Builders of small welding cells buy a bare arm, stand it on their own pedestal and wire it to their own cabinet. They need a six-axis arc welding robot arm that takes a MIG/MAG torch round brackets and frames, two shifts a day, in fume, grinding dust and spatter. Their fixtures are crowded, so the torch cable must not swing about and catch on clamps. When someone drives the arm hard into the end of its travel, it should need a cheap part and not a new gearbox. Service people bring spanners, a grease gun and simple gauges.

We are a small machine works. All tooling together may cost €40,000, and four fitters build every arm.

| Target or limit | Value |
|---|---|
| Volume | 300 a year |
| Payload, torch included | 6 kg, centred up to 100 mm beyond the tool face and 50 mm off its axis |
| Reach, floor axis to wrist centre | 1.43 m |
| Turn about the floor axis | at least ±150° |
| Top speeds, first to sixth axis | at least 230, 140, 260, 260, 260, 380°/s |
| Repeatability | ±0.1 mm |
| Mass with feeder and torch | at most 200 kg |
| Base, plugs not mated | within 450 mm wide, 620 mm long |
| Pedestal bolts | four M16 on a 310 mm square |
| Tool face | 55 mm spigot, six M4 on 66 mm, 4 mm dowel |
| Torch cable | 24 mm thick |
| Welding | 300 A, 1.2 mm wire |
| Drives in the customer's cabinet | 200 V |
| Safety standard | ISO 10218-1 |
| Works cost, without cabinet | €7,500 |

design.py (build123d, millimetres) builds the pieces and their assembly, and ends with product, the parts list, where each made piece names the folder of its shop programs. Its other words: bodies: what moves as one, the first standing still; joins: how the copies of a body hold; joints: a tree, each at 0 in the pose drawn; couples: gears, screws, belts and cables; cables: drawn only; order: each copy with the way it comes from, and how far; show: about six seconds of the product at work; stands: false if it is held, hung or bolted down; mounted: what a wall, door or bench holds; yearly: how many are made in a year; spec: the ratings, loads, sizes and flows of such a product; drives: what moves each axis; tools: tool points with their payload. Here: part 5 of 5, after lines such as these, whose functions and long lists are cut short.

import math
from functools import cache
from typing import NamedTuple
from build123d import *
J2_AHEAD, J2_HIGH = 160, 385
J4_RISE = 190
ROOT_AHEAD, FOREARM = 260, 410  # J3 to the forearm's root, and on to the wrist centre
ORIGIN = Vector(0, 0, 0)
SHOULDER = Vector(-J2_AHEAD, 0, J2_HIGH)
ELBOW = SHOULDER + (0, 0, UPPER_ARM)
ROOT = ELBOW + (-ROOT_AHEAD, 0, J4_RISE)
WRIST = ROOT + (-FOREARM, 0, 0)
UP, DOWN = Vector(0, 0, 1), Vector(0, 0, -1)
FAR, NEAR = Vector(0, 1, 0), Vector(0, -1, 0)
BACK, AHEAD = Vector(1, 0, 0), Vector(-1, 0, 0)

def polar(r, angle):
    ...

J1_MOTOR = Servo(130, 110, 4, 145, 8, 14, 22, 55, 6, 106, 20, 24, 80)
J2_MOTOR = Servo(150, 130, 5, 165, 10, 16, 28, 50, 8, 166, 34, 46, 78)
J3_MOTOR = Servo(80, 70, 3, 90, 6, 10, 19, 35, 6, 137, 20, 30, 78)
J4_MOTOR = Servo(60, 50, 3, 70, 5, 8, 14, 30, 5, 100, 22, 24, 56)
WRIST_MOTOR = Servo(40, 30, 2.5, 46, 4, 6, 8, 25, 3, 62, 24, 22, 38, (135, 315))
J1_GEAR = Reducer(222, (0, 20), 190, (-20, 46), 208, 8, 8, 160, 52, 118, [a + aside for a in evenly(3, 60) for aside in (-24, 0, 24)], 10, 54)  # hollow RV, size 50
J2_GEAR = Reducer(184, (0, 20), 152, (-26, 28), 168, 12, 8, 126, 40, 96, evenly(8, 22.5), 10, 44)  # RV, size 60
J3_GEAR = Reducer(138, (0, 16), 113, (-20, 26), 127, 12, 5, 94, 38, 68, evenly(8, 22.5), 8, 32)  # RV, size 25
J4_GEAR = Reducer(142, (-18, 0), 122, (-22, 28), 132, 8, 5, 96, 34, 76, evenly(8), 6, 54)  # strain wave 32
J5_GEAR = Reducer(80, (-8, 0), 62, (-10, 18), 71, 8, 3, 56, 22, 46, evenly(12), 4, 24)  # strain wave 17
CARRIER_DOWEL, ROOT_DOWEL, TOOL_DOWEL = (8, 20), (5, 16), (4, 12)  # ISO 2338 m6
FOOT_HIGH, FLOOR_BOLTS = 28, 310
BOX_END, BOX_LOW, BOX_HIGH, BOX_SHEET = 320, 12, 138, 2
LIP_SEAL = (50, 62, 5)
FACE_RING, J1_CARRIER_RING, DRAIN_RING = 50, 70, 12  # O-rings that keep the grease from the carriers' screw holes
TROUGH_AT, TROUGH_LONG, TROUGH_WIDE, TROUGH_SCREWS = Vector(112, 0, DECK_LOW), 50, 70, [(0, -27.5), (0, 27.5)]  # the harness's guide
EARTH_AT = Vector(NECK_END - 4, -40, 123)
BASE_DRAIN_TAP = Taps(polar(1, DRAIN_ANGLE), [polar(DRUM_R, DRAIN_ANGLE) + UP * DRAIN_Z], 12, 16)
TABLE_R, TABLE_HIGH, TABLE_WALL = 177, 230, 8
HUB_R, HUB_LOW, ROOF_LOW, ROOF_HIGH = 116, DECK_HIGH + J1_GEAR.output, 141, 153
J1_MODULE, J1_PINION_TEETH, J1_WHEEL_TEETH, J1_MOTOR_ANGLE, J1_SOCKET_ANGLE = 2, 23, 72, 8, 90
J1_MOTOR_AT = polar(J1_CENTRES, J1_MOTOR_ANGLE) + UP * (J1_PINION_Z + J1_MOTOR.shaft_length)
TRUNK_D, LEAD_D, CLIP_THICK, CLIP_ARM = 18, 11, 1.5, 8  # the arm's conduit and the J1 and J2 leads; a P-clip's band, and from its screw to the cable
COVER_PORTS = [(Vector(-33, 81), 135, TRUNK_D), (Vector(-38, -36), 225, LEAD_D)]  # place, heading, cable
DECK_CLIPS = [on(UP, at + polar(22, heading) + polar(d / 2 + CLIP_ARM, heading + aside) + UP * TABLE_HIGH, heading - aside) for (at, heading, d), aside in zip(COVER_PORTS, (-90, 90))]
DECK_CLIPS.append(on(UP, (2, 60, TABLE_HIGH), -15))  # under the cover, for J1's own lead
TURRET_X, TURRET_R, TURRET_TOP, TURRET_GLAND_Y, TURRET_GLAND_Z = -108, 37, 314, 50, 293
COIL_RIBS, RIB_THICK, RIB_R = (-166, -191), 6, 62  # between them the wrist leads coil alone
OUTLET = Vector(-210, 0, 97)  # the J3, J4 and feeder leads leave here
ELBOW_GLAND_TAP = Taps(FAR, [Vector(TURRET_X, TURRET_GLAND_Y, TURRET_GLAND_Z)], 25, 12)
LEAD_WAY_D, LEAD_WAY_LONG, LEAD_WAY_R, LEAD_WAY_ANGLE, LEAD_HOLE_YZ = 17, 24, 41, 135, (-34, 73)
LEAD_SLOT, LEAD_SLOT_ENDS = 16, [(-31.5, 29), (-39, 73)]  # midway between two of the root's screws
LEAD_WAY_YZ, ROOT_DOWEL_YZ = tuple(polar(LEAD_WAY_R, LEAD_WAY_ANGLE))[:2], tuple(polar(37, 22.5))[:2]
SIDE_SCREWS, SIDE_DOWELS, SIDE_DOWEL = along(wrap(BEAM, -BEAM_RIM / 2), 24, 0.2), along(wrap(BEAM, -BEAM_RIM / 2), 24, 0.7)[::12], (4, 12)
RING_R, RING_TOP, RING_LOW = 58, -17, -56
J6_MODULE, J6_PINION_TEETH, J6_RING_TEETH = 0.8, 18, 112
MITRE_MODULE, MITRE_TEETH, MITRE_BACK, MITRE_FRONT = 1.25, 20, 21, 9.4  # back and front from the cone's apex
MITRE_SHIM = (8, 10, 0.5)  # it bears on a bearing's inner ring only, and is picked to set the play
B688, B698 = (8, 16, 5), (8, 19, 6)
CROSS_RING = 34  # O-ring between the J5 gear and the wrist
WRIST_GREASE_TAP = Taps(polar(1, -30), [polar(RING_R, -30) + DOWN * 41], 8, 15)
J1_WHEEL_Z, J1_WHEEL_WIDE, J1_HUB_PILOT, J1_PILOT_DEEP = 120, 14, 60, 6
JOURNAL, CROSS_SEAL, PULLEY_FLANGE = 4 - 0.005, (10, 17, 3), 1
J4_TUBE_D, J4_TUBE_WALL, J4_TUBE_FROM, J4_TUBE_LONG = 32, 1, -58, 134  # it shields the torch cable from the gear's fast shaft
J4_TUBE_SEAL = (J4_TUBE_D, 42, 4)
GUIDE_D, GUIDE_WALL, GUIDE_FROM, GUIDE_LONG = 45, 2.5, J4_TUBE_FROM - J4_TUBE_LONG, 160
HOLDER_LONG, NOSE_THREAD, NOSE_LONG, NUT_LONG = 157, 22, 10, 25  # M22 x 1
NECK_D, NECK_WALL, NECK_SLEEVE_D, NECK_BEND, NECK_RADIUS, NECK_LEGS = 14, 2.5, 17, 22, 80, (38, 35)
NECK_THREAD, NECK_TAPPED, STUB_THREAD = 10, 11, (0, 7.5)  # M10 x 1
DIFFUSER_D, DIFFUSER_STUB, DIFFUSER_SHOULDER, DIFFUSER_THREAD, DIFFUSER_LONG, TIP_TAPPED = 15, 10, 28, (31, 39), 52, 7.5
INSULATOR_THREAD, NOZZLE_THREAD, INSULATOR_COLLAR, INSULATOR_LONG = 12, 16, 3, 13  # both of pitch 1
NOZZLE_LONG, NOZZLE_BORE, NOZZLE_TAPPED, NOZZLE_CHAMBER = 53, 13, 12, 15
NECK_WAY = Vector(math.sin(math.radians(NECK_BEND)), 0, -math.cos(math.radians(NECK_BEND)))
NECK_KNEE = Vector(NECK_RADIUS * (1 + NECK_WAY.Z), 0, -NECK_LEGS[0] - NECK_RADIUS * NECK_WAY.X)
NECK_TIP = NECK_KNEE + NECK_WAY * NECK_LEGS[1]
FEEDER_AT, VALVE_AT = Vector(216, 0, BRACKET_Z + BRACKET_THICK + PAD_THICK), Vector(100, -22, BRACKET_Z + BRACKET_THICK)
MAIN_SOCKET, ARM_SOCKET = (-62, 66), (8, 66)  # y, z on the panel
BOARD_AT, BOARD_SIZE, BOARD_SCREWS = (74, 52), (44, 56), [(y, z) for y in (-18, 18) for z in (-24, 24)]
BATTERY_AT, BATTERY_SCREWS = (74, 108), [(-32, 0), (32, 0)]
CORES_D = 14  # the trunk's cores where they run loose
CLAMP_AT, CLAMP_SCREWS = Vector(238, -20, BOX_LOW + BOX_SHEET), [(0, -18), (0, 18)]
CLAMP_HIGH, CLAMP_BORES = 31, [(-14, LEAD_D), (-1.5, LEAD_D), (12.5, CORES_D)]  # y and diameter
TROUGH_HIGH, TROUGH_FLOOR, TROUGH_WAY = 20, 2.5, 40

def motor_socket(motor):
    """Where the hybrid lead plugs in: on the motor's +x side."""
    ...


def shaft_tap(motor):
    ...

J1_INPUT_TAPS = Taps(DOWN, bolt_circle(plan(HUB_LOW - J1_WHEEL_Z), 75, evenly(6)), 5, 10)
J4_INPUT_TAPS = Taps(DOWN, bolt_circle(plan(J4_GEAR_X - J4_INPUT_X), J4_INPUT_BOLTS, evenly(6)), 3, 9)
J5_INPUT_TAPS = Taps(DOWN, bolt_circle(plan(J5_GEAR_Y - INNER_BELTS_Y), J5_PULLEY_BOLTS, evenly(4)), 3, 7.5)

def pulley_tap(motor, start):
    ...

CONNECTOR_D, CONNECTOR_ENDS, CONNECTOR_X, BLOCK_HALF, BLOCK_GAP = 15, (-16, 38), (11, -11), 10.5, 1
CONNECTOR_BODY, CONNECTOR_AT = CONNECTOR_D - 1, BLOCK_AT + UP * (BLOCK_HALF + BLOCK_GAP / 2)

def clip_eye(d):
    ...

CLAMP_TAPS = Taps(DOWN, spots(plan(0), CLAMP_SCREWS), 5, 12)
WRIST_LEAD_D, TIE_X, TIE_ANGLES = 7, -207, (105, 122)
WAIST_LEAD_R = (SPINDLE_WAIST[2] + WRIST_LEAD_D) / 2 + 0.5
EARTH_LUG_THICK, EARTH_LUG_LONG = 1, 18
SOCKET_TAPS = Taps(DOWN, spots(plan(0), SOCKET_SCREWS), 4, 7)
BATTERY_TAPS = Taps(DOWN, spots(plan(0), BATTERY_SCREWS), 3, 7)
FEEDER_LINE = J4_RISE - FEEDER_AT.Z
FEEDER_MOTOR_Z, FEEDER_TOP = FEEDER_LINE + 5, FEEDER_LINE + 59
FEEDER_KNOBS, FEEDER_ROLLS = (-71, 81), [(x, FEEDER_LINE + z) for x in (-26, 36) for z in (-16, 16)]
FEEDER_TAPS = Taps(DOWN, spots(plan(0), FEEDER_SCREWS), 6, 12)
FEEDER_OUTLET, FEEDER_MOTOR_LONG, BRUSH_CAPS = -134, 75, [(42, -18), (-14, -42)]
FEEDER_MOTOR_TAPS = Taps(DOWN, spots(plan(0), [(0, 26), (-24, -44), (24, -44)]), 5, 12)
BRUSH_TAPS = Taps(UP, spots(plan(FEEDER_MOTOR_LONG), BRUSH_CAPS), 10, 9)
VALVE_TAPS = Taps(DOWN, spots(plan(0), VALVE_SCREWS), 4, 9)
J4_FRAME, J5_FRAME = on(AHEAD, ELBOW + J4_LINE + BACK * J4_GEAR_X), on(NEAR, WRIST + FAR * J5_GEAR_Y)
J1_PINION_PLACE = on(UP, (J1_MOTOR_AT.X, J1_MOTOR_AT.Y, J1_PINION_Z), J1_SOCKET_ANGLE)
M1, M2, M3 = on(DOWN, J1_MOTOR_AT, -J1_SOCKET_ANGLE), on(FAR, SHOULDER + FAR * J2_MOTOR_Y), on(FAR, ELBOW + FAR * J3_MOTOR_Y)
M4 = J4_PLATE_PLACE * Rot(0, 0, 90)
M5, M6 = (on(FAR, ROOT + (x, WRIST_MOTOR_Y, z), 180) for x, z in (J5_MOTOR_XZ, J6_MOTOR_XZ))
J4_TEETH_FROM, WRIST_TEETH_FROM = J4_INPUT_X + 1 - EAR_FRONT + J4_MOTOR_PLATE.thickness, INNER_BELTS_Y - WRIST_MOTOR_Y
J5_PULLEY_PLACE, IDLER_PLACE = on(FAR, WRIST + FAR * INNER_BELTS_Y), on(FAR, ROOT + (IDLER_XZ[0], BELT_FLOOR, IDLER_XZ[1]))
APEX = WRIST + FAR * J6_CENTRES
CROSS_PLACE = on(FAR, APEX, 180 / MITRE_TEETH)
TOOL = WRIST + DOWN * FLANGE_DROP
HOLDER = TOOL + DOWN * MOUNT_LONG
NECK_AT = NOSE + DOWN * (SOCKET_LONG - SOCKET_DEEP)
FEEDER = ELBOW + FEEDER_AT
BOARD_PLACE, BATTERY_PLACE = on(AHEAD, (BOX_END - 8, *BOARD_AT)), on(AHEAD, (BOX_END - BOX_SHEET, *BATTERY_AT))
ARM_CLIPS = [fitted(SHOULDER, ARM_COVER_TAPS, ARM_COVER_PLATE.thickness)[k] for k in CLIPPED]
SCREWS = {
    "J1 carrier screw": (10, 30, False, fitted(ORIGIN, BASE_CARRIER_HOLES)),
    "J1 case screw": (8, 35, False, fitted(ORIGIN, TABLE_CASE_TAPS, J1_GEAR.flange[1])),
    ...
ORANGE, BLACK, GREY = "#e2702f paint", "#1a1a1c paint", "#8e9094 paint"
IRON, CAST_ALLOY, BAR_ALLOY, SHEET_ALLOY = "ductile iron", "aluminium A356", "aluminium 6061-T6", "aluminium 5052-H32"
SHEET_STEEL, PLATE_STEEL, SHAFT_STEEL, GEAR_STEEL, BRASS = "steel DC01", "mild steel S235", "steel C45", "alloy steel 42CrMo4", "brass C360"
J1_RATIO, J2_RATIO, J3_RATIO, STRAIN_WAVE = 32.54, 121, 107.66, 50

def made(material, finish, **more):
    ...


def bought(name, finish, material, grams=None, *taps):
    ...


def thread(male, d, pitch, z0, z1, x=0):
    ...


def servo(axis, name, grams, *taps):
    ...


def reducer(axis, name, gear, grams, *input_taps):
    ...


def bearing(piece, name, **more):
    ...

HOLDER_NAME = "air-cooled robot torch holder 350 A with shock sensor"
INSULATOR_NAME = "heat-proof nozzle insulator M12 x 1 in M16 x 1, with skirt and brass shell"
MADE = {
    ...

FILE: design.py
    "Wrist housing": made(CAST_ALLOY, ORANGE),
    "Wrist cap": made(SHEET_ALLOY, BLACK),
    "J6 pinion shaft": made(GEAR_STEEL, "steel"),
    "J6 ring gear": made(GEAR_STEEL, "steel"),  # from heat-treated bar of 300 HB, and not quenched again; its flanks bear 550 MPa at the rated torque
    "Bearing retainer": made(BAR_ALLOY, ORANGE),
    "Wrist sleeve": made("acetal (POM)", "black plastic"),
    "Tool flange": made(SHAFT_STEEL, GREY),
    "Torch mount": made(BAR_ALLOY, "aluminium"),
    "Neck socket": made(BRASS, "brass"),
    "Torch neck": made("copper", "copper", threads=[{"male": False, "d": NECK_THREAD, "pitch": 1, "from": NECK_TIP, "to": NECK_TIP - NECK_WAY * NECK_TAPPED}]),
    "Gas diffuser": made(BRASS, "brass", threads=[thread(True, NECK_THREAD, 1, *STUB_THREAD), thread(True, INSULATOR_THREAD, 1, *DIFFUSER_THREAD)]),
    "Gas nozzle": made(BRASS, "nickel", threads=[thread(False, NOZZLE_THREAD, 1, 0, NOZZLE_TAPPED)]),
    **{f"{cover} gasket": made("rubber NBR", "black rubber") for cover in ("Bottom", "Hood", "Belt cover", "Lid", "Wrist cap")},
}
BOUGHT = {
    **servo("J1", "130 frame 1.5 kW", 8000),
    **servo("J2", "150 frame 2 kW", 14000, shaft_tap(J2_MOTOR)),
    **servo("J3", "80 frame 750 W", 3600, shaft_tap(J3_MOTOR)),
    **servo("J4", "60 frame 400 W", 1700),
    **servo("Wrist", "40 frame 100 W", 700),
    **reducer("J1", "hollow RV cycloidal reducer size 50, 490 N m, 32.54:1", J1_GEAR, (5800, 6900, 500, 700), J1_INPUT_TAPS),
    **reducer("J2", "RV cycloidal reducer size 60, 600 N m, 121:1", J2_GEAR, (3700, 4000, 400, 400)),
    **reducer("J3", "RV cycloidal reducer size 25, 245 N m, 107.66:1", J3_GEAR, (1550, 1750, 140, 180)),
    **reducer("J4", "hollow strain wave reducer size 32, 50:1, bore 36", J4_GEAR, (2100, 1000, 650, 250), J4_INPUT_TAPS),
    **reducer("J5", "hollow strain wave reducer size 17, 50:1", J5_GEAR, (330, 190, 130, 50), J5_INPUT_TAPS),
    **bearing("Centre bearing", "ball bearing 6811, 55 x 72 x 9", finish="steel", material="steel", grams=42),
    **bearing("Spindle bearing", "sealed ball bearing 6822-2RS C3, 110 x 140 x 16", finish="steel", material="steel", grams=250),
    **bearing("J6 bearing", "sealed crossed roller bearing RA8008, 80 x 96 x 8", finish="steel", material="steel", grams=55),
    **bearing("Bearing 688", "BEARING 688"),
    **bearing("Bearing 698", "BEARING 698"),
    "Socket": bought("heavy-duty modular panel socket 10B, keyed, with 40 A 400 V power and signal modules", GREY, "aluminium", 180, SOCKET_TAPS),
    "Standoff": {"bought": "STANDOFF M3x8"},
    "Clinch nut": {"bought": "CLINCH M4"},
    **{name: {"bought": "ISO2338 {}x{}".format(*size)} for name, size in (("Carrier dowel", CARRIER_DOWEL), ("Forearm dowel", ROOT_DOWEL), ("Tool dowel", TOOL_DOWEL), ("Side cover dowel", SIDE_DOWEL))},
    "Encoder battery": bought("encoder battery pack 3.6 V 5 Ah with holder and plug", "black plastic", "ABS", 55, BATTERY_TAPS),
    "J1 set screw": {"bought": "ISO4026 M5x6"},
    "J4 set screw": {"bought": "ISO4026 M4x4"},
    "Wrist set screw": {"bought": "ISO4026 M3x3"},
    "Bush set screw": {"bought": "ISO4026 M4x6"},
    "Holder set screw": {"bought": "ISO4026 M6x8"},
    "Grease plug": {"bought": "ISO4026 M8x8"},  # two to each grease room, fill and vent (the wrist vents at its cap); set in thread sealant
    "J1 grease plug": {"bought": "ISO4026 M12x12"},  # grease pumped in at the deck passes the gears and the reducer, and leaves at the base
    **{name: bought("radial shaft seal {} x {} x {}".format(*size), "black rubber", "rubber NBR") for name, size in (("Lip seal", LIP_SEAL), ("J4 tube seal", J4_TUBE_SEAL), ("Cross shaft seal", CROSS_SEAL))},
    **{f"J{n} case O ring": {"bought": f"ORING {gear.pilot}x2", "material": "rubber NBR"} for n, gear in enumerate((J1_GEAR, J2_GEAR, J3_GEAR), 1)},
    **{f"J{n} motor O ring": {"bought": f"ORING {motor.spigot}x2", "material": "rubber NBR"} for n, motor in enumerate((J1_MOTOR, J2_MOTOR, J3_MOTOR), 1)},
    "Face O ring": {"bought": f"ORING {FACE_RING}x2", "material": "rubber NBR"},
    "J1 carrier O ring": {"bought": f"ORING {J1_CARRIER_RING}x2", "material": "rubber NBR"},
    "Drain O ring": {"bought": f"ORING {DRAIN_RING}x2", "material": "rubber NBR"},
    "Wrist O ring": {"bought": f"ORING {CROSS_RING}x2", "material": "rubber NBR"},
    "Earth lug": bought("ring terminal M5 for 4 mm2", "zinc steel", "copper"),
    "Cover grommet": bought("slit slide-in grommet for a cable of 11", "black rubber", "rubber EPDM"),
    "Trunk grommet": bought("slit slide-in grommet for a conduit of 18", "black rubber", "rubber EPDM"),
    "Lead clip": bought("rubber-lined P-clip cable clamp 11", "blackened steel", "steel", 8),
    "Trunk clip": bought("rubber-lined P-clip cable clamp 18", "blackened steel", "steel", 12),
    "Harness clamp": bought("three-way split cable clamp with rubber inserts", "black plastic", "PA6", 35, CLAMP_TAPS),
    "Cable tie": bought("cable tie, 4.8 wide", "black plastic", "PA6"),
    "J1 tube bush": bought("slit ribbed push-in cable bush 40 x 44", "black plastic", "PA6"),
    "J4 tube bush": bought("slit ribbed push-in cable bush 26 x 30", "black plastic", "PA6"),
    "Tube bush": bought("ribbed push-in cable bush 32 x 40", "black plastic", "PA6"),
    "Blanking plug": bought("blind grommet 16", "black rubber", "rubber EPDM"),
    "Buffer": bought("polyurethane buffer 32 x 22 with M8 stud", "#d8d4d2 plastic", "TPU", 30, thread(True, 8, 1.25, 0, -14)),
    "Stop sleeve": bought("polyurethane bush 25 x 14 for a pin of 12, 95 Shore A", "#d8d4d2 plastic", "TPU"),
    "Lead gland": bought("split cable gland M25 x 1.5 with slit three-hole insert", "black plastic", "PA6", 18, thread(True, 25, 1.5, 0, -9)),
    "Trunk gland": bought("split swivel conduit gland M25 x 1.5", "black plastic", "PA6", 18, thread(True, 25, 1.5, 0, -9)),
    "Connector block": bought("half of a twin clamp for round connectors of 14", "black plastic", "PA6", 7),
    "Wrist connector": bought("keyed hybrid in-line plug pair, 12 poles, 250 V 5 A, 15 across, with bayonet ring and cable grips", "black plastic", "PA6", 18),
    "J4 motor pulley": bought("timing pulley HTD 5M, 24 teeth, bore 14", "aluminium", "aluminium", 45, pulley_tap(J4_MOTOR, J4_TEETH_FROM)),
    "Wrist motor pulley": bought("timing pulley HTD 3M, 20 teeth, bore 8", "aluminium", "aluminium", 9, pulley_tap(WRIST_MOTOR, WRIST_TEETH_FROM)),
    "J6 pulley": bought("steel timing pulley HTD 5M, 32 teeth, one flange, bore 8", "blackened steel", "steel", 170),
    "J4 belt": bought("timing belt HTD 435-5M-9", "black rubber", "rubber CR"),
    "J5 belt": bought("timing belt HTD 654-3M-6", "black rubber", "rubber CR"),
    "J6 first belt": bought("timing belt HTD 240-3M-6", "black rubber", "rubber CR"),
    "J6 second belt": bought("timing belt HTD 720-5M-9", "black rubber", "rubber CR"),
    "Mitre gear": bought("case-hardened mitre gear of a lapped pair, module 1.25, 20 teeth, bore 8", "steel", "steel", 20),
    "Mitre shim": bought("precision shim ring {} x {} x {}".format(*MITRE_SHIM), "steel", "steel"),
    "Key": bought("parallel key ISO 773 A 2 x 2 x 10", "steel", "steel"),
    "Axle washer": {"bought": "ISO7089 M4"},
    "J4 plate washer": {"bought": "ISO7089 M6"},
    "Wrist plate washer": bought("large washer DIN 9021 M5", "zinc steel", "steel"),
    "Shaft end washer": bought("large washer ISO 7093 M3", "zinc steel", "steel"),
    "Feeder body": bought("four-roll wire drive for 0.8 to 1.6 mm wire", "#7d7c86 paint", "aluminium", 2000, FEEDER_TAPS, *[thread(True, 8, 1.25, FEEDER_TOP + 1, FEEDER_TOP + 15, x) for x in FEEDER_KNOBS]),
    "Feeder motor": bought("pancake gear motor 24 V 80 W for wire drives", "#a5a4ad paint", "aluminium", 2700, BRUSH_TAPS, FEEDER_MOTOR_TAPS),
    "Feeder bush": bought("shouldered insulating bush for M6, 9 x 8", "black plastic", "PA6-GF30"),
    "Feeder brush cap": bought("brush cap M10", "black plastic", "PA6", 5, thread(True, 10, 1.5, 0, -6)),
    "Feeder knob": bought("pressure knob M8", "black plastic", "PA6", 25, thread(False, 8, 1.25, 0, 17)),
    "Gas valve": bought("shielding gas solenoid valve 24 V 6 W", "#75666a paint", "brass", 220, VALVE_TAPS),
    "Holder stem": bought(HOLDER_NAME, "blackened steel", "steel", 150),
    "Holder nut": bought(HOLDER_NAME, "brass", "brass", 110),
    "Shock sensor": bought(HOLDER_NAME, "#74747e paint", "aluminium", 320),
    "Holder body": bought(HOLDER_NAME, "#e4e0e6 paint", "aluminium", 180),
    "Holder nose": bought(HOLDER_NAME, "black plastic", "brass", 160, thread(True, NOSE_THREAD, 1, -HOLDER_LONG, -HOLDER_LONG - NOSE_LONG)),
    "Neck nut": bought("insulated torch neck union nut M22 x 1", "brass", "brass", 35, thread(False, NOSE_THREAD, 1, NOSE_LONG - 0.5, -1.5)),
    "Neck sleeve": bought("glass-braided silicone insulating sleeve for 260 C, bore 14, wall 1.5", "#3c3c3c rubber", "silicone"),
    "Insulator shell": bought(INSULATOR_NAME, "brass", "brass", 7),
    "Nozzle insulator": bought(INSULATOR_NAME, "black plastic", "bakelite", 6, thread(False, INSULATOR_THREAD, 1, 0, INSULATOR_LONG), thread(True, NOZZLE_THREAD, 1, INSULATOR_COLLAR, INSULATOR_LONG)),
    "Contact tip": bought("contact tip M6 x 28 for 1.2 mm wire", "copper", "copper", 9, thread(True, 6, 1, 0, -6)),
    **{name: {"bought": f"{'ISO7380' if button else 'ISO4762'} M{size}x{length}"} for name, (size, length, button, _) in SCREWS.items()},
}


def copies(name, *numbers):
    """The copies of a piece: those numbered, or all of a kind of screw, or the only one."""
    return [f"{name}-{n}" for n in numbers or range(1, len(SCREWS[name][3]) + 1 if name in SCREWS else 2)]


def each(*names):
    return [copy for name in names for copy in ([name] if name[-1].isdigit() and "-" in name else copies(name))]


def motor_case(axis, n=1):
    return [f"{axis} {part}-{n}" for part in ("stator", "brake", "encoder")]


def rings(name, n):
    return [f"{name} inner-{n}", f"{name} outer-{n}"]


FEEDER_FITTINGS = copies("Feeder brush cap", 1, 2), copies("Feeder knob", 1, 2)
HOLDER_PARTS = each("Holder stem", "Holder nut", "Shock sensor", "Holder body", "Holder nose")
BODIES = {
    "base": ["Base-1"],
    "turntable": each("Turntable", "J1 reducer case", "J1 case screw", "J1 motor screw", "Lip seal-1", "J1 case O ring", "J1 motor O ring", "Centre bearing outer", "Turntable cover", "Table cover screw")
    + each("J2 reducer case", "J2 case screw", "J2 motor screw", "J2 case O ring", "J2 motor O ring", "Cover grommet", "Trunk grommet", "Trunk clip-1", "Clip screw", "J1 grease plug-2", "Grease plug-1")
    + motor_case("J1") + motor_case("J2") + [c for name in ("J1 main bearing", "J2 main bearing", "Stop pin", "Stop sleeve", "Lead clip") for c in copies(name, 1, 2)],
    "upper arm": each("Upper arm", "J2 reducer carrier", "J3 reducer carrier", "J2 carrier screw", "J3 carrier screw", "Lower arm cap", "Upper arm cap", "Arm cap screw", "Arm cover", "Arm cover screw")
    + each("J2 pressure ring", "J3 pressure ring") + copies("Carrier dowel", 2, 3) + copies("Trunk clip", 2, 3) + copies("Buffer", 1, 2) + copies("Grease plug", 2, 3) + copies("Face O ring", 2, 3),
    "elbow": each("Elbow housing", "J3 reducer case", "J3 case screw", "J3 motor screw", "J3 case O ring", "J3 motor O ring", "Stop sleeve-3", "Stop sleeve-4", "Grease plug-4", "Lead gland", "Trunk gland")
    + [c for name in ("J3 stop pin", "Connector block", "Wrist connector") for c in copies(name, 1, 2)] + each("Block screw", "Hood gasket", "Hood lid", "Hood lid screw", "Belt cover gasket", "J4 tube seal") + copies("J4 plate washer", 1, 2, 3, 4)
    + each("J4 circular spline", "J4 main bearing", "J4 case screw", "J4 motor plate", "J4 motor screw", "J4 plate screw", "J4 belt", "J4 belt cover", "Belt cover screw", "Spindle bearing outer")
    + copies("Feeder bush", 1, 2, 3, 4) + each("Feeder bracket", "Feeder pad", "Bracket screw", "Feeder screw", "Gas valve", "Valve screw", "Feeder body", "Feeder motor", "Feeder motor screw", *FEEDER_FITTINGS[0], *FEEDER_FITTINGS[1]) + motor_case("J3") + motor_case("J4") + copies("J3 main bearing", 1, 2),
    "forearm": each("Forearm", "J4 flexspline", "J4 spindle", "Spindle screw", "Spindle bearing inner", "Torch cable tube", "Tube bush", "Forearm screw", "Forearm lid", "Lid screw", "Blanking plug")
    + each("J4 cable tube", "Cable tie", "Forearm dowel", "Dust shield", "Lid gasket") + copies("Side cover dowel", 1, 2) + copies("J4 tube bush", 1, 2) + copies("Wrist plate washer", 1, 2, 3, 4) + copies("Pulley spacer", 2, 3)
    + each("Forearm side cover", "Side cover screw", "Wrist motor screw", "Wrist plate screw", "J5 circular spline", "J5 main bearing", "J5 case screw", "J5 belt", "J6 first belt", "J6 second belt")
    + each("Idler seat", "Idler seat screw", "Idler axle", "Axle washer", "Axle screw") + copies("Bearing 688 inner", 1, 2) + copies("Wrist motor plate", 1, 2) + motor_case("Wrist", 1) + motor_case("Wrist", 2),
    "wrist": each("Wrist housing", "J5 flexspline", "Wrist screw", "Wrist cap", "Wrist cap screw", "J6 bearing outer", "Bearing retainer", "Retainer screw", "Lip seal-2", "Wrist sleeve", "Sleeve screw") + copies("Bearing 698 outer", 1, 2, 3)
    + each("Cross shaft bush", "Cross shaft seal", "Wrist O ring", "Wrist cap gasket", "Eccentric bush", "Bush set screw", "Grease plug-5"),
    "flange": each("Tool flange", "J6 ring gear", "J6 bearing inner", "Flange screw", "Torch mount", "Torch screw", "Neck socket", "Torch neck", "Gas diffuser", "Contact tip", "Nozzle insulator", "Gas nozzle") + HOLDER_PARTS
    + each("Tool dowel", "Neck nut", "Neck sleeve", "Insulator shell") + copies("Holder set screw", 1, 2),
    "J1 rotor": each("J1 rotor", "J1 pinion", "J1 set screw"),
    "J1 input": each("J1 reducer input", "J1 centre gear", "J1 wheel screw", "Centre bearing inner"),
    "J2 rotor": each("J2 rotor", "J2 reducer input", "Draw screw"),
    "J3 rotor": each("J3 rotor", "J3 reducer input", "J3 draw screw"),
    "J4 rotor": each("J4 rotor", "J4 motor pulley", "J4 set screw"),
    "J4 input": each("J4 wave generator", "J4 pulley", "J4 pulley screw"),
    "J5 rotor": each("Wrist rotor-1", "Wrist motor pulley-1", "Wrist set screw-1"),
    "J5 input": each("J5 wave generator", "J5 pulley", "J5 pulley screw", "Bearing 688 outer-3"),
    "J6 rotor": each("Wrist rotor-2", "Wrist motor pulley-2", "Wrist set screw-2"),
    "J6 idler": each("Idler pulley", "Idler flange") + copies("Bearing 688 outer", 1, 2),
    "J6 cross shaft": each("J6 cross shaft", "Pulley spacer-1", "J6 pulley", "Belt flange", "Mitre gear-1", "Mitre shim-1", "Mitre shim-3", "Bearing 688 inner-3", "Bearing 698 inner-1", "Shaft end washer-1") + copies("Key", 1, 2) + copies("Shaft end screw", 1, 3),
    "J6 pinion": each("J6 pinion shaft", "Mitre gear-2", "Mitre shim-2", "Key-3", "Shaft end washer-2", "Shaft end screw-2") + copies("Bearing 698 inner", 2, 3),
}


def hinge(name, carrier, body, at, axis, *limits):
    return {"name": name, "type": "hinge", "on": carrier, "moves": body, "at": at, "axis": axis} | ({"range": limits} if limits else {})


def shaft(body, carrier, at, axis):
    return hinge(body, carrier, body, at, axis)


def drive(joint, axis, n, rated, peak, speed):
    return {"joint": joint, "by": [f"{axis} stator-{n}", f"{axis} rotor-{n}"], "rated": rated, "peak": peak, "speed": speed, "brake": True}


def couple(follower, driver, between, **how):
    return {"follows": follower, "drive": driver, "between": each(*between), **how}


def put(names, way, travel):
    return {"put": [names] if isinstance(names, str) and names[0] == "@" else each(*([names] if isinstance(names, str) else names)), "from": way, "travel": travel}


def first(*names):
    return {"put": each(*names)}


def group(name, *steps):
    return {"group": name, "steps": list(steps)}


def driven_in(name, *numbers):
    """Screws of one kind, all along the axis of the first."""
    _, length, _, places = SCREWS[name]
    return put(copies(name, *numbers), Plane(places[numbers[0] - 1 if numbers else 0]).z_dir, length + 10)


def looped(name):
    return {"put": each(name), "in_place": "wound"}


def motor_unit(axis, n=1):
    return motor_case(axis, n) + [f"{axis} rotor-{n}"]


def rv_unit(axis):
    return each(f"{axis} reducer case", f"{axis} reducer carrier", f"{axis} reducer input") + copies(f"{axis} main bearing", 1, 2)


def wave_unit(axis):
    return each(f"{axis} circular spline", f"{axis} flexspline", f"{axis} wave generator", f"{axis} main bearing")


def sleeved_stop(pin, n, way):
    return group(f"stop {n}", first(pin), put(f"Stop sleeve-{n}", way, 25)), put(f"@stop {n}", way, 50)


def wrist_drive(n):
    name, pair = f"wrist motor {n}", (2 * n - 1, 2 * n)
    return [
        group(name, first(*motor_unit("Wrist", n)), put(f"Wrist motor plate-{n}", FAR, 30), driven_in("Wrist motor screw", *pair), put(f"Wrist motor pulley-{n}", FAR, 20), put(f"Wrist set screw-{n}", AHEAD, 8)),
        {"put": ["@" + name], "path": [NEAR * 23, UP * 80]},
        put(copies("Wrist plate washer", *pair), FAR, 30),
        driven_in("Wrist plate screw", *pair),
    ]


CROSS_KEY_WAY = Plane(CROSS_PLACE).x_dir
ORDER = [
    first("Base"), put("Face O ring-1", UP, 90), put("J1 cable tube", UP, 100), put(("J1 carrier O ring", "Drain O ring"), UP, 130), put("Carrier dowel-1", UP, 100), put("J1 grease plug-1", BASE_DRAIN_TAP.way, 20),
    group("J1 gearing", first(*rv_unit("J1")), put("J1 centre gear", UP, 20), driven_in("J1 wheel screw"), put(rings("Centre bearing", 1), UP, 15)),
    group(
        "turntable", first("Turntable"), put("Lip seal-1", DOWN, 60), put("J1 case O ring", DOWN, 20), put("@J1 gearing", DOWN, 60), driven_in("J1 case screw"),
        *sleeved_stop("Stop pin-1", 1, DOWN), *sleeved_stop("Stop pin-2", 2, FAR)),
    put("@turntable", UP, 130), driven_in("J1 carrier screw"), put("J1 tube bush-1", DOWN, 40), put("J1 tube bush-2", UP, 90),
    # The harness is drawn in here, and laid in its guide before the base is shut.
    put("Harness guide", DOWN, 35), driven_in("Guide screw"), put("Bottom gasket", DOWN, 15), put("Bottom plate", DOWN, 15), driven_in("Bottom screw"),
    # With J1 at 0 the three loops are laid untwisted and untied, and each bundle is clipped at the mark on its sleeve.
    put(("Trunk clip-1", *copies("Lead clip", 1, 2)), UP, 20), driven_in("Clip screw"), put("J1 motor O ring", UP, 150),
    group("J1 motor", first(*motor_unit("J1")), put("J1 pinion", DOWN, 40), put("J1 set screw", Plane(J1_PINION_PLACE).x_dir, 10)),
    put("@J1 motor", UP, 180), driven_in("J1 motor screw"), put("J1 grease plug-2", UP, 20), put("Grease plug-1", BACK, 15),
    put("J2 case O ring", FAR, 40), put(rv_unit("J2"), FAR, 110), driven_in("J2 case screw"),
    put("J2 motor O ring", NEAR, 20), put(motor_unit("J2"), NEAR, 70), driven_in("J2 motor screw"), driven_in("Draw screw"),
    group("turntable cover", first("Turntable cover"), put(("Cover grommet", "Trunk grommet"), DOWN, 30)),
    {"put": ["@turntable cover"], "path": [UP * 80, BACK * 8, UP * 60]}, driven_in("Table cover screw"),
    group("upper arm", first("Upper arm"), put(copies("Face O ring", 2, 3), NEAR, 15), put(copies("Carrier dowel", 2, 3), NEAR, 20)),
    put("@upper arm", FAR, 50), put("J2 pressure ring", FAR, 30), driven_in("J2 carrier screw"), put(copies("Buffer", 1, 2), AHEAD, 20),
    group(
        "elbow", first("Elbow housing"), put("J3 case O ring", FAR, 40), put(rv_unit("J3"), FAR, 70), driven_in("J3 case screw"),
        put("J3 motor O ring", NEAR, 20), put(motor_unit("J3"), NEAR, 50), driven_in("J3 motor screw"), driven_in("J3 draw screw"),
        *sleeved_stop("J3 stop pin-1", 3, FAR), *sleeved_stop("J3 stop pin-2", 4, FAR)),
    put("@elbow", NEAR, 60), put("J3 pressure ring", FAR, 30), driven_in("J3 carrier screw"), put(copies("Grease plug", 2, 3), FAR, 40), put("Grease plug-4", DOWN, 15),
    put(("Lower arm cap", "Upper arm cap"), FAR, 20), driven_in("Arm cap screw"),
    put("Arm cover", FAR, 20), put(copies("Trunk clip", 2, 3), FAR, 20), driven_in("Arm cover screw"),
    put("Trunk gland", FAR, 15), put("Lead gland", DOWN, 15),
    # The wrist leads are tied and wound tight on the spindle at the bench; their plugs are then drawn up through the hood's hand hole.
    group("J4 gearing", first(*wave_unit("J4")), put("J4 spindle", AHEAD, 20), driven_in("Spindle screw"), put("Forearm dowel", AHEAD, 15), {"put": each("Cable tie"), "in_place": "tied"}),
    put("@J4 gearing", BACK, 220), driven_in("J4 case screw"), put(rings("Spindle bearing", 1), AHEAD, 30), put("J4 pulley", BACK, 40), driven_in("J4 pulley screw"),
    put("Connector block-1", UP, 40), put(copies("Wrist connector", 1, 2), UP, 30), put("Connector block-2", UP, 25), driven_in("Block screw"),
    put("Hood gasket", UP, 10), put("Hood lid", UP, 10), driven_in("Hood lid screw"),
    group("J4 motor", first(*motor_unit("J4")), put("J4 motor plate", BACK, 40), driven_in("J4 motor screw"), put("J4 motor pulley", BACK, 30), put("J4 set screw", Plane(M4).x_dir, 8)),
    put("@J4 motor", AHEAD, 40), put(copies("J4 plate washer", 1, 2, 3, 4), BACK, 30), driven_in("J4 plate screw"), looped("J4 belt"),
    group("J4 tube", first("J4 cable tube"), put("J4 tube bush-1", BACK, 15), put("J4 tube bush-2", AHEAD, 15)), put("@J4 tube", BACK, 140),
    group("belt cover", first("J4 belt cover"), put("J4 tube seal", BACK, 10)), put("Belt cover gasket", BACK, 20), put("@belt cover", BACK, 20), driven_in("Belt cover screw"),
    put("Dust shield", AHEAD, 15), put("Forearm", AHEAD, 20), driven_in("Forearm screw"), put("Torch cable tube", AHEAD, 110), put("Tube bush", AHEAD, 15),
    *wrist_drive(1), *wrist_drive(2), put("Blanking plug", NEAR, 15), put("Lid gasket", UP, 10), put("Forearm lid", UP, 20), driven_in("Lid screw"),
    put(wave_unit("J5"), FAR, 60), driven_in("J5 case screw"),
    group(
        "cross shaft", first("Cross shaft bush"), put(rings("Bearing 698", 1), NEAR, 15), put("Cross shaft seal", FAR, 8), put("J6 cross shaft", FAR, 25),
        put("Mitre shim-3", NEAR, 15), put("Key-1", CROSS_KEY_WAY, 3), put("Mitre gear-1", NEAR, 20), put("Shaft end washer-1", NEAR, 5), driven_in("Shaft end screw", 1)),
    put("@cross shaft", NEAR, 60),
    group(
        "pinion shaft", first("Eccentric bush"), put(rings("Bearing 698", 3), UP, 15), put(rings("Bearing 698", 2), UP, 10), put("J6 pinion shaft", DOWN, 30),
        put("Mitre shim-2", UP, 15), put("Key-3", BACK, 6)),
    group("ring gear", first("J6 ring gear"), put(rings("J6 bearing", 1), DOWN, 15)),
    group(  # the spur mesh is set first: the bush is turned and locked before the mitre gear covers it, and is not touched again
        "wrist", first("Wrist housing"), put("@pinion shaft", UP, 100), put("@ring gear", DOWN, 45), put("Bearing retainer", DOWN, 15), driven_in("Retainer screw"),
        put("Bush set screw", FAR, 12), put("Mitre gear-2", UP, 70), put("Shaft end washer-2", UP, 60), driven_in("Shaft end screw", 2),
        put("Lip seal-2", UP, 80), put("Tool flange", DOWN, 15), driven_in("Flange screw"), put("Tool dowel", DOWN, 10), put("Grease plug-5", WRIST_GREASE_TAP.way, 12), put("Wrist O ring", FAR, 10)),
    put("@wrist", NEAR, 30), driven_in("Wrist screw"),
    # The mitres are set second, with the wrist bolted on and its cap open: the cross shaft is pushed into full mesh, and the shim is picked to the gap at its outer shoulder.
    put("Mitre shim-1", FAR, 30), group("J5 pulley", first("J5 pulley"), put(rings("Bearing 688", 3), NEAR, 10)), put("@J5 pulley", FAR, 30), driven_in("J5 pulley screw"), looped("J5 belt"),
    put("Pulley spacer-1", FAR, 20), put("Key-2", CROSS_KEY_WAY, 6), put("J6 pulley", FAR, 15),
    group("idler wheel", first("Idler pulley"), put(rings("Bearing 688", 1), FAR, 25), put("Pulley spacer-2", FAR, 20), put("Pulley spacer-3", FAR, 15), put(rings("Bearing 688", 2), FAR, 10), put("Idler flange", FAR, 5)),
    group("idler", first("Idler seat"), put("Idler axle", FAR, 10), put("@idler wheel", FAR, 25), put("Axle washer", FAR, 12), driven_in("Axle screw")),
    # With the idler slid forward, the second belt is hung in its flanges and pushed sideways onto the J6 pulley, whose outer flange follows.
    put("@idler", FAR, 30), driven_in("Idler seat screw"), looped("J6 first belt"), looped("J6 second belt"), put("Belt flange", FAR, 5), driven_in("Shaft end screw", 3),
    put("Wrist cap gasket", UP, 10), put("Wrist cap", UP, 10), driven_in("Wrist cap screw"), put("Wrist sleeve", UP, 110), driven_in("Sleeve screw"),
    put(copies("Side cover dowel", 1, 2), FAR, 15), put("Forearm side cover", FAR, 20), driven_in("Side cover screw"),
    put("Torch mount", DOWN, 15), driven_in("Torch screw"), put(HOLDER_PARTS, DOWN, 45), put(copies("Holder set screw", 1, 2), FAR, 12),
    group(
        "neck", first("Torch neck"), put("Neck socket", UP, 20), *[{"put": each(name), "along": "Torch neck-1"} for name in ("Neck nut", "Neck sleeve")],
        put("Gas diffuser", NECK_WAY, 20), put("Contact tip", NECK_WAY, 12), put(("Nozzle insulator", "Insulator shell"), NECK_WAY, 90), put("Gas nozzle", NECK_WAY, 60)),
    put("@neck", DOWN, 20),
    group(
        "feeder", first("Feeder bracket"), put("Feeder pad", UP, 10), put("Feeder body", UP, 20), put(copies("Feeder bush", 1, 2, 3, 4), DOWN, 15), driven_in("Feeder screw"), put("Feeder motor", NEAR, 70), driven_in("Feeder motor screw"),
        put(FEEDER_FITTINGS[0], NEAR, 12), put(FEEDER_FITTINGS[1], UP, 20), put("Gas valve", UP, 20), driven_in("Valve screw")),
    put("@feeder", BACK, 150), driven_in("Bracket screw"),
    group("box hood", first("Connector box"), put(copies("Clinch nut", 1, 2, 3, 4), DOWN, 10)),
    group(
        "connector box", first("Connector panel"), put("@box hood", UP, 140), put(copies("Standoff", 1, 2, 3, 4), BACK, 12), put(copies("Socket", 1, 2), BACK, 20), driven_in("Socket screw"),
        put("Battery board", AHEAD, 20), driven_in("Board screw"), put("Encoder battery", AHEAD, 20), driven_in("Battery screw"), put("Harness clamp", UP, 20), driven_in("Clamp screw")),
    put("Earth lug", BACK, 15), driven_in("Earth screw"), put("@connector box", BACK, 30), driven_in("Box screw", 1, 2), driven_in("Box screw", 3, 4), put("Box lid", UP, 10), driven_in("Box lid screw"),
]


def cable(d, *runs, finish="black rubber"):
    """runs: a body, its origin, and then its points, each with the cable's heading there."""
    return {"d": d, "finish": finish, "through": [[body, origin + Vector(point), Vector(way).normalized()] for body, origin, *points in runs for point, way in points]}


def through_j1(socket, bore, x, y):
    """From a socket on the panel through the clamp, along the guide under the deck and up the J1 tube."""
    (across, d), eye = bore, CLAMP_AT + UP * CLAMP_HIGH
    low, bend = TROUGH_AT.Z - TROUGH_HIGH + TROUGH_FLOOR + d / 2 + 0.1, 3.1 * d
    clamp = [(eye + (s * 7, across, 0), AHEAD) for s in (1, -1)]
    return "base", ORIGIN, ((BOX_END - 14, *socket), AHEAD), *clamp, ((TROUGH_AT.X + TROUGH_LONG / 2 - 4, y, low), AHEAD), ((x + bend, y, low), AHEAD), ((x, y, low + bend), UP), ((x, y, ROOF_HIGH + 6), UP)


def twist_loop(well_at, lean, rise, fall):
    """Up out of the turntable's well, and over in a free half circle under the cover's hump."""
    middle, half = (Vector(rise) + fall) / 2 + UP * LOOP_Z, (Vector(fall) - rise) / 2
    arch = [(middle - half * p.X + UP * (half.length * p.Y), half.normalized() * p.Y + UP * p.X) for p in (polar(1, a) for a in range(0, 181, 45))]
    return ((*well_at, TABLE_HIGH), (*lean, 1)), *arch


def out_of_cover(n):
    """Through a port of the turntable cover and the clip beyond it."""
    at, heading, d = COVER_PORTS[n]
    return (at + UP * (TABLE_HIGH + clip_eye(d).Z) - polar(5, heading), polar(1, heading)), ((DECK_CLIPS[n] * Pos(clip_eye(d))).position + polar(6, heading), polar(1, heading))


def in_clip(place, d):
    """Through a P-clip."""
    return [((place * Pos(clip_eye(d) + FAR * y)).position, Plane(place).y_dir) for y in (-6, 6)]


def under_elbow(x, y):
    """From the trunk's end over the ribs, down the drum's near wall, and out through a hole of the gland."""
    out = OUTLET + (x, y, 0)
    wall = [about_j4(out.X - 6, 71 - 0.5 * y, 121 - 0.5 * y, -0.85), about_j4(out.X, 67 - y, 180), ((out.X, -32 + 0.5 * y, 140 + 0.9 * y), (0, 0.9, -0.5))]
    return "elbow", ELBOW, (TRUNK_END + (0, -3, -0.6 * x), AHEAD), *wall, (out + UP * 4, DOWN), (out + DOWN * 22, DOWN)


def at_connector(lane, n):
    """An end of a wrist lead's plug pair: 0 is the trunk's."""
    return CONNECTOR_AT + (CONNECTOR_X[lane < 0], CONNECTOR_ENDS[n], 0), FAR


def about_j4(x, r, angle, outward=0, ahead=0):
    """A point of a lead that runs round J4, and its heading."""
    (y, z, _), (v, w, _) = polar(r, angle), polar(1, angle + 90) + polar(outward, angle)
    return (x, y, J4_RISE + z), (-ahead, v, w)

def round_spindle(lane):
    """From its plug in a loop under the connector block, a flat spiral of one and a half turns between the ribs, and along the spindle into the forearm."""
    x, apart = (sum(COIL_RIBS) - RIB_THICK) / 2 - 1 + 3.7 * lane, -3.6 * lane
    spiral = [about_j4(x, 74 - 7 * k, 90 + 90 * k, -0.08 * (k < 6)) for k in range(7)]
    tied = [about_j4(x, WAIST_LEAD_R, -25), about_j4(x - 2, WAIST_LEAD_R, 45, ahead=0.15), about_j4(TIE_X + 2.4, WAIST_LEAD_R, TIE_ANGLES[lane > 0], 0.1, 1.2)]
    low, high, bend = Vector(0, LEAD_SLOT_ENDS[0][0] + apart, LEAD_WAY_YZ[1] - 2 + 0.7 * apart), Vector(0, LEAD_HOLE_YZ[0] - 3.8 + apart, LEAD_HOLE_YZ[1] - 1), 3.2 * WRIST_LEAD_D
    ways = [(low + BACK * (bend - 11), AHEAD), ((low + high) / 2 + AHEAD * 11, high - low), (high + AHEAD * (bend + 11), AHEAD)]
    plug, _ = at_connector(lane, 1)
    under = Vector(x, plug.Y, plug.Z - math.sqrt((6.2 * WRIST_LEAD_D) ** 2 - (x - plug.X) ** 2))
    loop = [(plug, FAR), ((plug + under) / 2 + FAR * (3.1 * WRIST_LEAD_D), under - plug), (under, NEAR)]
    return ("elbow", ELBOW, *loop, *spiral[:-1]), ("forearm", ELBOW, spiral[-1], *tied), ("forearm", ROOT, *ways)


def to_wrist_motor(place, y):
    """Behind the encoders, and along the motor to its socket."""
    plug = (place * Pos(motor_socket(WRIST_MOTOR) - (4.5, 0, 0.1 * WRIST_MOTOR.frame))).position - ROOT
    return "forearm", ROOT, ((plug.X + 24, y, 74), AHEAD), ((plug.X, y + 24, 78), (0, 1, 0.1)), (plug, FAR)


WIRE_OUT = NECK_AT + NECK_TIP + NECK_WAY * (DIFFUSER_LONG + 18)
J1_PLUG, J4_PLUG = (M1 * Pos(motor_socket(J1_MOTOR) + (-7, -0.15 * J1_MOTOR.frame, 0))).position, (M4 * Pos(motor_socket(J4_MOTOR))).position
TRUNK_GLAND, TRUNK_END = ELBOW_GLAND_TAP.points[0], Vector(TURRET_X - 50, -5, 287)
LOOP_Z = 302  # the middle of the harness's three loops over J1
TORSION_CABLE = {"name": "robot cable of fine-stranded cores, loose in an aramid sleeve, rated for torsion of +-360 degrees a metre"}
BOARD_PLUGS, POLES = {"battery": (0, -20), "arm": (0, 16), "main": (0, 23.5)}, ((-1.25, "red rubber"), (1.25, "black rubber"))
# Electrics. The cabinet (not drawn) holds the breaker and fuses, six 200 V servo drivers, the stop relay and its contactor, which cuts the drivers and drops the brakes.
# Motor rail: 200 V three-phase from each driver; J1 9 A (27 peak), J2 12 A (36), J3 4.2 A (13), J4 2.6 A (8), J5 and J6 1 A (3).
# Brake rail: 24 V 3.5 A from the cabinet, one switched output for each of the six brakes.
# Encoder rail: 5 V 0.9 A from the drivers, with a serial pair each. While that is off, the battery board gives 3.6 V 0.3 mA by one pair to the main socket
# (J1, J2) and one to the arm socket (J3 to J6). The cells are changed under the box's lid with the 5 V on.
# Feeder rail: 24 V 5 A from the welding source, for the feeder motor (3.5 A) and the gas valve (0.25 A); the shock sensor's contact goes to the stop relay.
# Each motor has one hybrid lead of thin-walled ETFE cores: three phases and earth, a brake pair of 0.25 mm2, and three screened encoder pairs of 0.14 mm2.
# J1 and J2 (2.5 mm2, 11 thick) come from the main socket. The trunk's 54 cores, 60 mm2 with insulation and screens, run from the arm socket to the elbow's hood in a conduit of 14 bore.
# There they branch without a joint to J3 and J4 (0.75 mm2, 8 thick) and the feeder (two cores of 0.75 and four of 0.25 mm2, 5 thick).
# Only the flexing leads of J5 and J6 (0.25 mm2, 7 thick) are parted, each by a plug pair in the connector block.
# The harness is made up and tested first, and drawn in from the base: its upper plugs are 15 across, staggered, and pass the J1 tube and the holes of the split glands.
# Through J1 each bundle's cores lie loose and greased in a braided aramid sleeve. Their guide keeps them 5 above the bottom plate.
# Each bundle twists from the foot of the tube up through a free loop under the cover's hump, and is first held where that loop ends on the deck. The J4 spiral has slack for 180 degrees each way.
# The torch cable carries 350 A, wire, gas and the shock sensor's pair from the feeder to the holder.
# The source's power cable, gas hose and wire conduit hang from a boom to the feeder and its valve, and are left out like the cabinet
# Earth: 4 mm2 from the main socket to the base's own screw, and a core of its lead to each motor. The battery's 100 ohm resistor limits a short to 36 mA.
CABLES = [
    cable(
        LEAD_D, through_j1((MAIN_SOCKET[0] - 1, 42), CLAMP_BORES[0], -3, -13.4),
        ("turntable", ORIGIN, *twist_loop((-12, -21), (-0.2, -0.2), (-17, -32), (-22, 56)), ((-30, 32, 255), (0.1, -1, -0.9)), ((-24, -13, 238), (-0.2, -1, -0.1))),
        ("turntable", ORIGIN, *out_of_cover(1), ((-76, -118, 280), (0, -0.7, 0.7)), ((-76, -144.5, J2_HIGH - 22.5), UP))) | TORSION_CABLE,
    cable(
        LEAD_D, through_j1((MAIN_SOCKET[0] + 12, 48), CLAMP_BORES[1], 3, -2.4),
        ("turntable", ORIGIN, *twist_loop((22, 22), (0.1, 0.55), (10, 45), (12, -32)), ((11, -5, 241), (-0.1, 1, -0.55))),
        ("turntable", ORIGIN, *in_clip(DECK_CLIPS[2], LEAD_D), (J1_PLUG, (1, -0.3, 0.35)))) | TORSION_CABLE,
    cable(
        CORES_D, through_j1((ARM_SOCKET[0] - 4, 52), CLAMP_BORES[2], -8, 10),
        ("turntable", ORIGIN, *twist_loop((-23, 29), (-0.15, 0.75), (-9, 62), (-2, -36)), ((-3, 2, 246), (0.05, 1, -0.5)), out_of_cover(0)[0])) | TORSION_CABLE,
    cable(
        TRUNK_D, ("turntable", ORIGIN, *out_of_cover(0), ((-125, 168, 255), (-1, 0.6, 0.35)), ((-178, 188, 300), (-0.55, 0.05, 0.8))),
        ("upper arm", SHOULDER, ((-62, 190, 20), (-0.4, 0, 1)), ((-81, 190, 105), UP), ((-56, 188, 180), (0.5, -0.05, 0.9)), *[((place * Pos(clip_eye(TRUNK_D))).position - SHOULDER, UP) for place in ARM_CLIPS]),
        ("elbow", ELBOW, ((-90, 232, 150), (-0.3, 0.15, 1)), ((-111, 230, 228), (-0.1, -0.45, 1)), ((-111, 168, 281), (0, -1, 0.3)), (TRUNK_GLAND + FAR * 25, NEAR), (TRUNK_GLAND, NEAR))),
    cable(CORES_D, ("elbow", ELBOW, (TRUNK_GLAND, NEAR), (TRUNK_GLAND + NEAR * 6, NEAR), (TRUNK_END, AHEAD))),
    *[cable(WRIST_LEAD_D, ("elbow", ELBOW, (TRUNK_END + (0, 3, 3 * lane), AHEAD), (at_connector(lane, 0)[0] + (23, -23, 0), AHEAD), at_connector(lane, 0))) for lane in (1, -1)],
    cable(8, (*under_elbow(4.2, 2), ((-176, -8, 46), (1, -0.25, 0)), ((0, -60, 56), (1, -0.6, 0)), ((44, -110, 36), (0.2, -0.35, -1)), ((45, -115, 12), DOWN))),
    cable(8, (*under_elbow(-4.2, 2), ((-212, -28, 45), (0.1, -1, 0)), (J4_PLUG - ELBOW, -Plane(M4).x_dir))),
    cable(5, (*under_elbow(0, -3.4), ((-184, -18, 53), (1, -0.15, 0)), ((-30, -12, 66), (1, -0.1, 0.15)), ((32, -28, 100), (0.4, -0.2, 1)), ((90, -52, 190), (1, -0.1, 0.25)), ((FEEDER_AT.X - 63, -50, FEEDER_AT.Z + FEEDER_MOTOR_Z), BACK))),
    cable(WRIST_LEAD_D, *round_spindle(1), to_wrist_motor(M5, -43)),
    cable(WRIST_LEAD_D, *round_spindle(-1), to_wrist_motor(M6, -34.5)),
    cable(4, ("elbow", FEEDER, ((-86, -16, 105), AHEAD), ((-112, -20, 85), (-0.3, -0.1, -1)), (VALVE_AT - FEEDER_AT + UP * 52, DOWN))),
    cable(6, ("elbow", ELBOW + VALVE_AT, ((0, 24, 11), FAR), ((0, 44, 31), UP), ((-4, 22, J4_RISE - VALVE_AT.Z - 16), UP)), finish="#8a6c64 plastic"),
    cable(
        24, ("elbow", FEEDER, ((FEEDER_OUTLET, 0, FEEDER_LINE), AHEAD)),
        ("forearm", ROOT, ((ROOT_AHEAD + J4_TUBE_FROM, 0, 0), AHEAD), ((ROOT_AHEAD + GUIDE_FROM, 0, 0), AHEAD), ((ROOT_AHEAD + GUIDE_FROM - GUIDE_LONG, 0, 1), (-1, 0, 0.1)), ((-190, 0, 39), (-1, 0, 0.48)), ((-318, 0, 79), AHEAD)),
        ("wrist", WRIST, ((0, 0, RING_TOP + 3), DOWN)), ("flange", HOLDER, ((0, 0, -40), DOWN))),
    cable(3.5, ("flange", NECK_AT, ((0, 0, HOLDER.Z - 40 - NECK_AT.Z), DOWN), (DOWN * NECK_LEGS[0], DOWN), (NECK_KNEE, NECK_WAY), (NECK_TIP + NECK_WAY * (DIFFUSER_LONG - DIFFUSER_STUB - 6), NECK_WAY)), finish="steel"),  # the wire's liner
    cable(4, ("base", ORIGIN, (EARTH_AT + (3, -EARTH_LUG_LONG, 0), NEAR), (EARTH_AT + (30, -45, -8), (1, 0, -0.4)), ((BOX_END - 14, MAIN_SOCKET[0] - 10, MAIN_SOCKET[1] + 24), BACK)), finish="#7fae2a rubber"),  # earth
    cable(1.2, ("flange", WIRE_OUT, (ORIGIN, NECK_WAY), (NECK_WAY * 15, NECK_WAY)), finish="copper"),
    *[cable(1.6, ("base", BATTERY_PLACE.position, ((-17, y, -8), AHEAD), ((-30, y, -22), DOWN), ((-13, y, BOARD_AT[1] - BATTERY_AT[1] - BOARD_PLUGS["battery"][1]), BACK)), finish=colour) for y, colour in POLES],
    *[cable(1.6, ("base", BOARD_PLACE.position, ((-7, y, -BOARD_PLUGS[plug][1]), AHEAD), ((-26 - y, -22, -BOARD_PLUGS[plug][1]), NEAR), ((-26 - y, socket[0] - BOARD_AT[0] + 26, 2 - BOARD_PLUGS[plug][1]), NEAR), ((-6, socket[0] - BOARD_AT[0] + 6 - y, -13), BACK)), finish=colour)
      for plug, socket in (("arm", ARM_SOCKET), ("main", MAIN_SOCKET)) for y, colour in POLES],
]


def plain(value):
    """Vectors as lists."""
    if isinstance(value, dict):
        return {key: plain(item) for key, item in value.items()}
    if isinstance(value, (list, tuple, Vector)):
        return [plain(item) for item in value]
    return round(value, 4) + 0 if isinstance(value, float) else value


product = plain({
    "name": "Six-axis arc welding robot",
    "yearly": 300,
    "pieces": {name: {"folder": name.lower().replace(" ", "_"), **entry} for name, entry in MADE.items()} | BOUGHT,
    "bodies": BODIES,
    "joins": [
        ["Connector box-1", "Connector panel-1", "weld"],
        *[[standoff, "Connector panel-1", "press"] for standoff in copies("Standoff", 1, 2, 3, 4)],
        ["Lip seal-1", "Turntable-1", "press"],
        ["Lip seal-2", "Wrist housing-1", "press"],
        ["Spindle bearing inner-1", "J4 spindle-1", "press"],
        ["Centre bearing inner-1", "J1 centre gear-1", "press"],
        *[[nut, "Connector box-1", "press"] for nut in copies("Clinch nut", 1, 2, 3, 4)],
        *[[dowel, link, "press"] for dowel, link in zip(each(*copies("Carrier dowel", 1, 2, 3), "Forearm dowel", "Tool dowel"), each("Base", "Upper arm", "Upper arm", "J4 spindle", "Tool flange"))],
        *[[dowel, "Forearm-1", "press"] for dowel in copies("Side cover dowel", 1, 2)],
        *[[f"Stop sleeve-{n}", pin, "press"] for n, pin in enumerate(copies("Stop pin", 1, 2) + copies("J3 stop pin", 1, 2), 1)],
        ["J1 cable tube-1", "Base-1", "press"],
        ["J6 bearing inner-1", "J6 ring gear-1", "press"],
        *[[pair, "Connector block-2", "clamp"] for pair in copies("Wrist connector", 1, 2)],
        *[[tube, "J4 spindle-1", "glue"] for tube in each("Torch cable tube", "J4 cable tube")],
        ["Tube bush-1", "Torch cable tube-1", "press"],
        *[[bush, f"{axis} cable tube-1", "press"] for axis in ("J1", "J4") for bush in copies(f"{axis} tube bush", 1, 2)],
        ["J4 tube seal-1", "J4 belt cover-1", "press"],
        ["Cable tie-1", "J4 spindle-1", "tie"],
        ["Idler axle-1", "Idler seat-1", "press"],
        ["Idler flange-1", "Idler pulley-1", "press"],
        *[[ring, "Idler pulley-1", "press"] for ring in copies("Bearing 688 outer", 1, 2)],  # the small bearings also take retaining compound
        ["Bearing 688 outer-3", "J5 pulley-1", "press"],
        ["Cross shaft bush-1", "J5 flexspline-1", "glue"],
        ["Cross shaft seal-1", "Cross shaft bush-1", "press"],
        *[[ring, "Eccentric bush-1", "press"] for ring in copies("Bearing 698 outer", 2, 3)],
        ["Torch neck-1", "Neck socket-1", "solder"],  # silver-brazed with a flame
    ],
    "joints": [  # stops stand just beyond both ends of J1, J2 and J3; the wrist's ends are the controller's
        hinge("J1", "base", "turntable", ORIGIN, UP, -170, 170),
        hinge("J2", "turntable", "upper arm", SHOULDER, NEAR, -42, 155),
        hinge("J3", "upper arm", "elbow", ELBOW, FAR, -80, 80),
        hinge("J4", "elbow", "forearm", ROOT, AHEAD, -150, 150),
        hinge("J5", "forearm", "wrist", WRIST, FAR, -40, 195),
        hinge("J6", "wrist", "flange", TOOL, DOWN, -220, 220),
        shaft("J1 input", "turntable", UP * J1_WHEEL_Z, UP),
        shaft("J1 rotor", "turntable", J1_MOTOR_AT, UP),
        shaft("J2 rotor", "turntable", M2.position, NEAR),
        shaft("J3 rotor", "elbow", M3.position, FAR),
        shaft("J4 input", "elbow", J4_FRAME.position, AHEAD),
        shaft("J4 rotor", "elbow", M4.position, AHEAD),
        shaft("J5 input", "forearm", J5_FRAME.position, FAR),
        shaft("J5 rotor", "forearm", M5.position, FAR),
        shaft("J6 pinion", "wrist", APEX + DOWN * (MITRE_BACK + B698[2]), DOWN),
        shaft("J6 cross shaft", "wrist", APEX + FAR * (MITRE_BACK + 3), FAR),
        shaft("J6 idler", "forearm", IDLER_PLACE.position + FAR * 11, FAR),
        shaft("J6 rotor", "forearm", M6.position, FAR),
    ],
    "couples": [
        couple("J1 input", "J1", ("J1 reducer input", "J1 reducer carrier"), ratio=-J1_RATIO, unit=True),
        couple("J1 rotor", "J1 input", ("J1 pinion", "J1 centre gear"), ratio=-J1_WHEEL_TEETH / J1_PINION_TEETH),
        couple("J2 rotor", "J2", ("J2 reducer input", "J2 reducer carrier"), ratio=J2_RATIO, unit=True),
        couple("J3 rotor", "J3", ("J3 reducer input", "J3 reducer carrier"), ratio=-J3_RATIO, unit=True),
        couple("J4 input", "J4", ("J4 wave generator", "J4 flexspline"), ratio=-STRAIN_WAVE, unit=True),
        couple("J4 rotor", "J4 input", ("J4 motor pulley", "J4 pulley"), belt="J4 belt-1"),
        couple("J5 input", "J5", ("J5 wave generator", "J5 flexspline"), ratio=-STRAIN_WAVE, unit=True),
        couple("J5 rotor", "J5 input", ("Wrist motor pulley-1", "J5 pulley"), belt="J5 belt-1"),
        couple("J6 pinion", "J6", ("J6 pinion shaft", "J6 ring gear"), ratio=-J6_RING_TEETH / J6_PINION_TEETH),
        couple("J6 cross shaft", "J6 pinion", ("Mitre gear-1", "Mitre gear-2"), ratio=-1),
        couple("J6 idler", "J6 cross shaft", ("Idler pulley", "J6 pulley"), belt="J6 second belt-1"),
        couple("J6 rotor", "J6 idler", ("Wrist motor pulley-2", "Idler pulley"), belt="J6 first belt-1"),
    ],
    "drives": [  # the motor's torque times the ratio, less a fifth to a third for friction, or the gearing's own rating if that is less
        # Top speeds ask 2650 to 5300 rpm of the motors, which is within their short-time range.
        drive("J1", "J1", 1, 385, 980, 259),
        drive("J2", "J2", 1, 600, 1500, 160),
        drive("J3", "J3", 1, 200, 600, 296),
        drive("J4", "J4", 1, 76, 216, 294),
        drive("J5", "Wrist", 1, 16, 34, 294),
        drive("J6", "Wrist", 2, 6, 18, 427) | {"with": "J5"},  # what the mitre gears bear; at peak the second belt pulls 113 N of its 160
    ],
    "tools": [{"on": "Tool flange-1", "at": TOOL, "payload_kg": 6}],
    "cables": CABLES,
    "order": ORDER,
    "show": [
        {"move": {"J1": -35, "J2": 32, "J3": -8, "J4": 20, "J5": 22, "J6": 60}, "seconds": 1.3},
        {"move": {"J1": 25, "J2": 30, "J3": -11, "J4": -20, "J5": 24, "J6": 120}, "seconds": 2.2, "steady": True},
        {"move": {"J1": 70, "J2": -12, "J3": 18, "J4": 85, "J5": 80, "J6": -120}, "seconds": 1.4},
        {"move": {"J1": 0, "J2": 0, "J3": 0, "J4": 0, "J5": 0, "J6": 0}, "seconds": 1.3},
    ],
    "stands": False,
    "mounted": ["Base-1"],
    "spec": {
        "grams": 174000,
        "volts": 200,
        "mates": [["Base-1", f"holes {FLOOR_BOLTS}"]],
        "flows": [{"of": "argon", "bar": 0.3, "in": HOLDER + DOWN * 45, "out": WIRE_OUT + FAR * 5 + NECK_WAY * 2, "bore": 2}],
    },
})
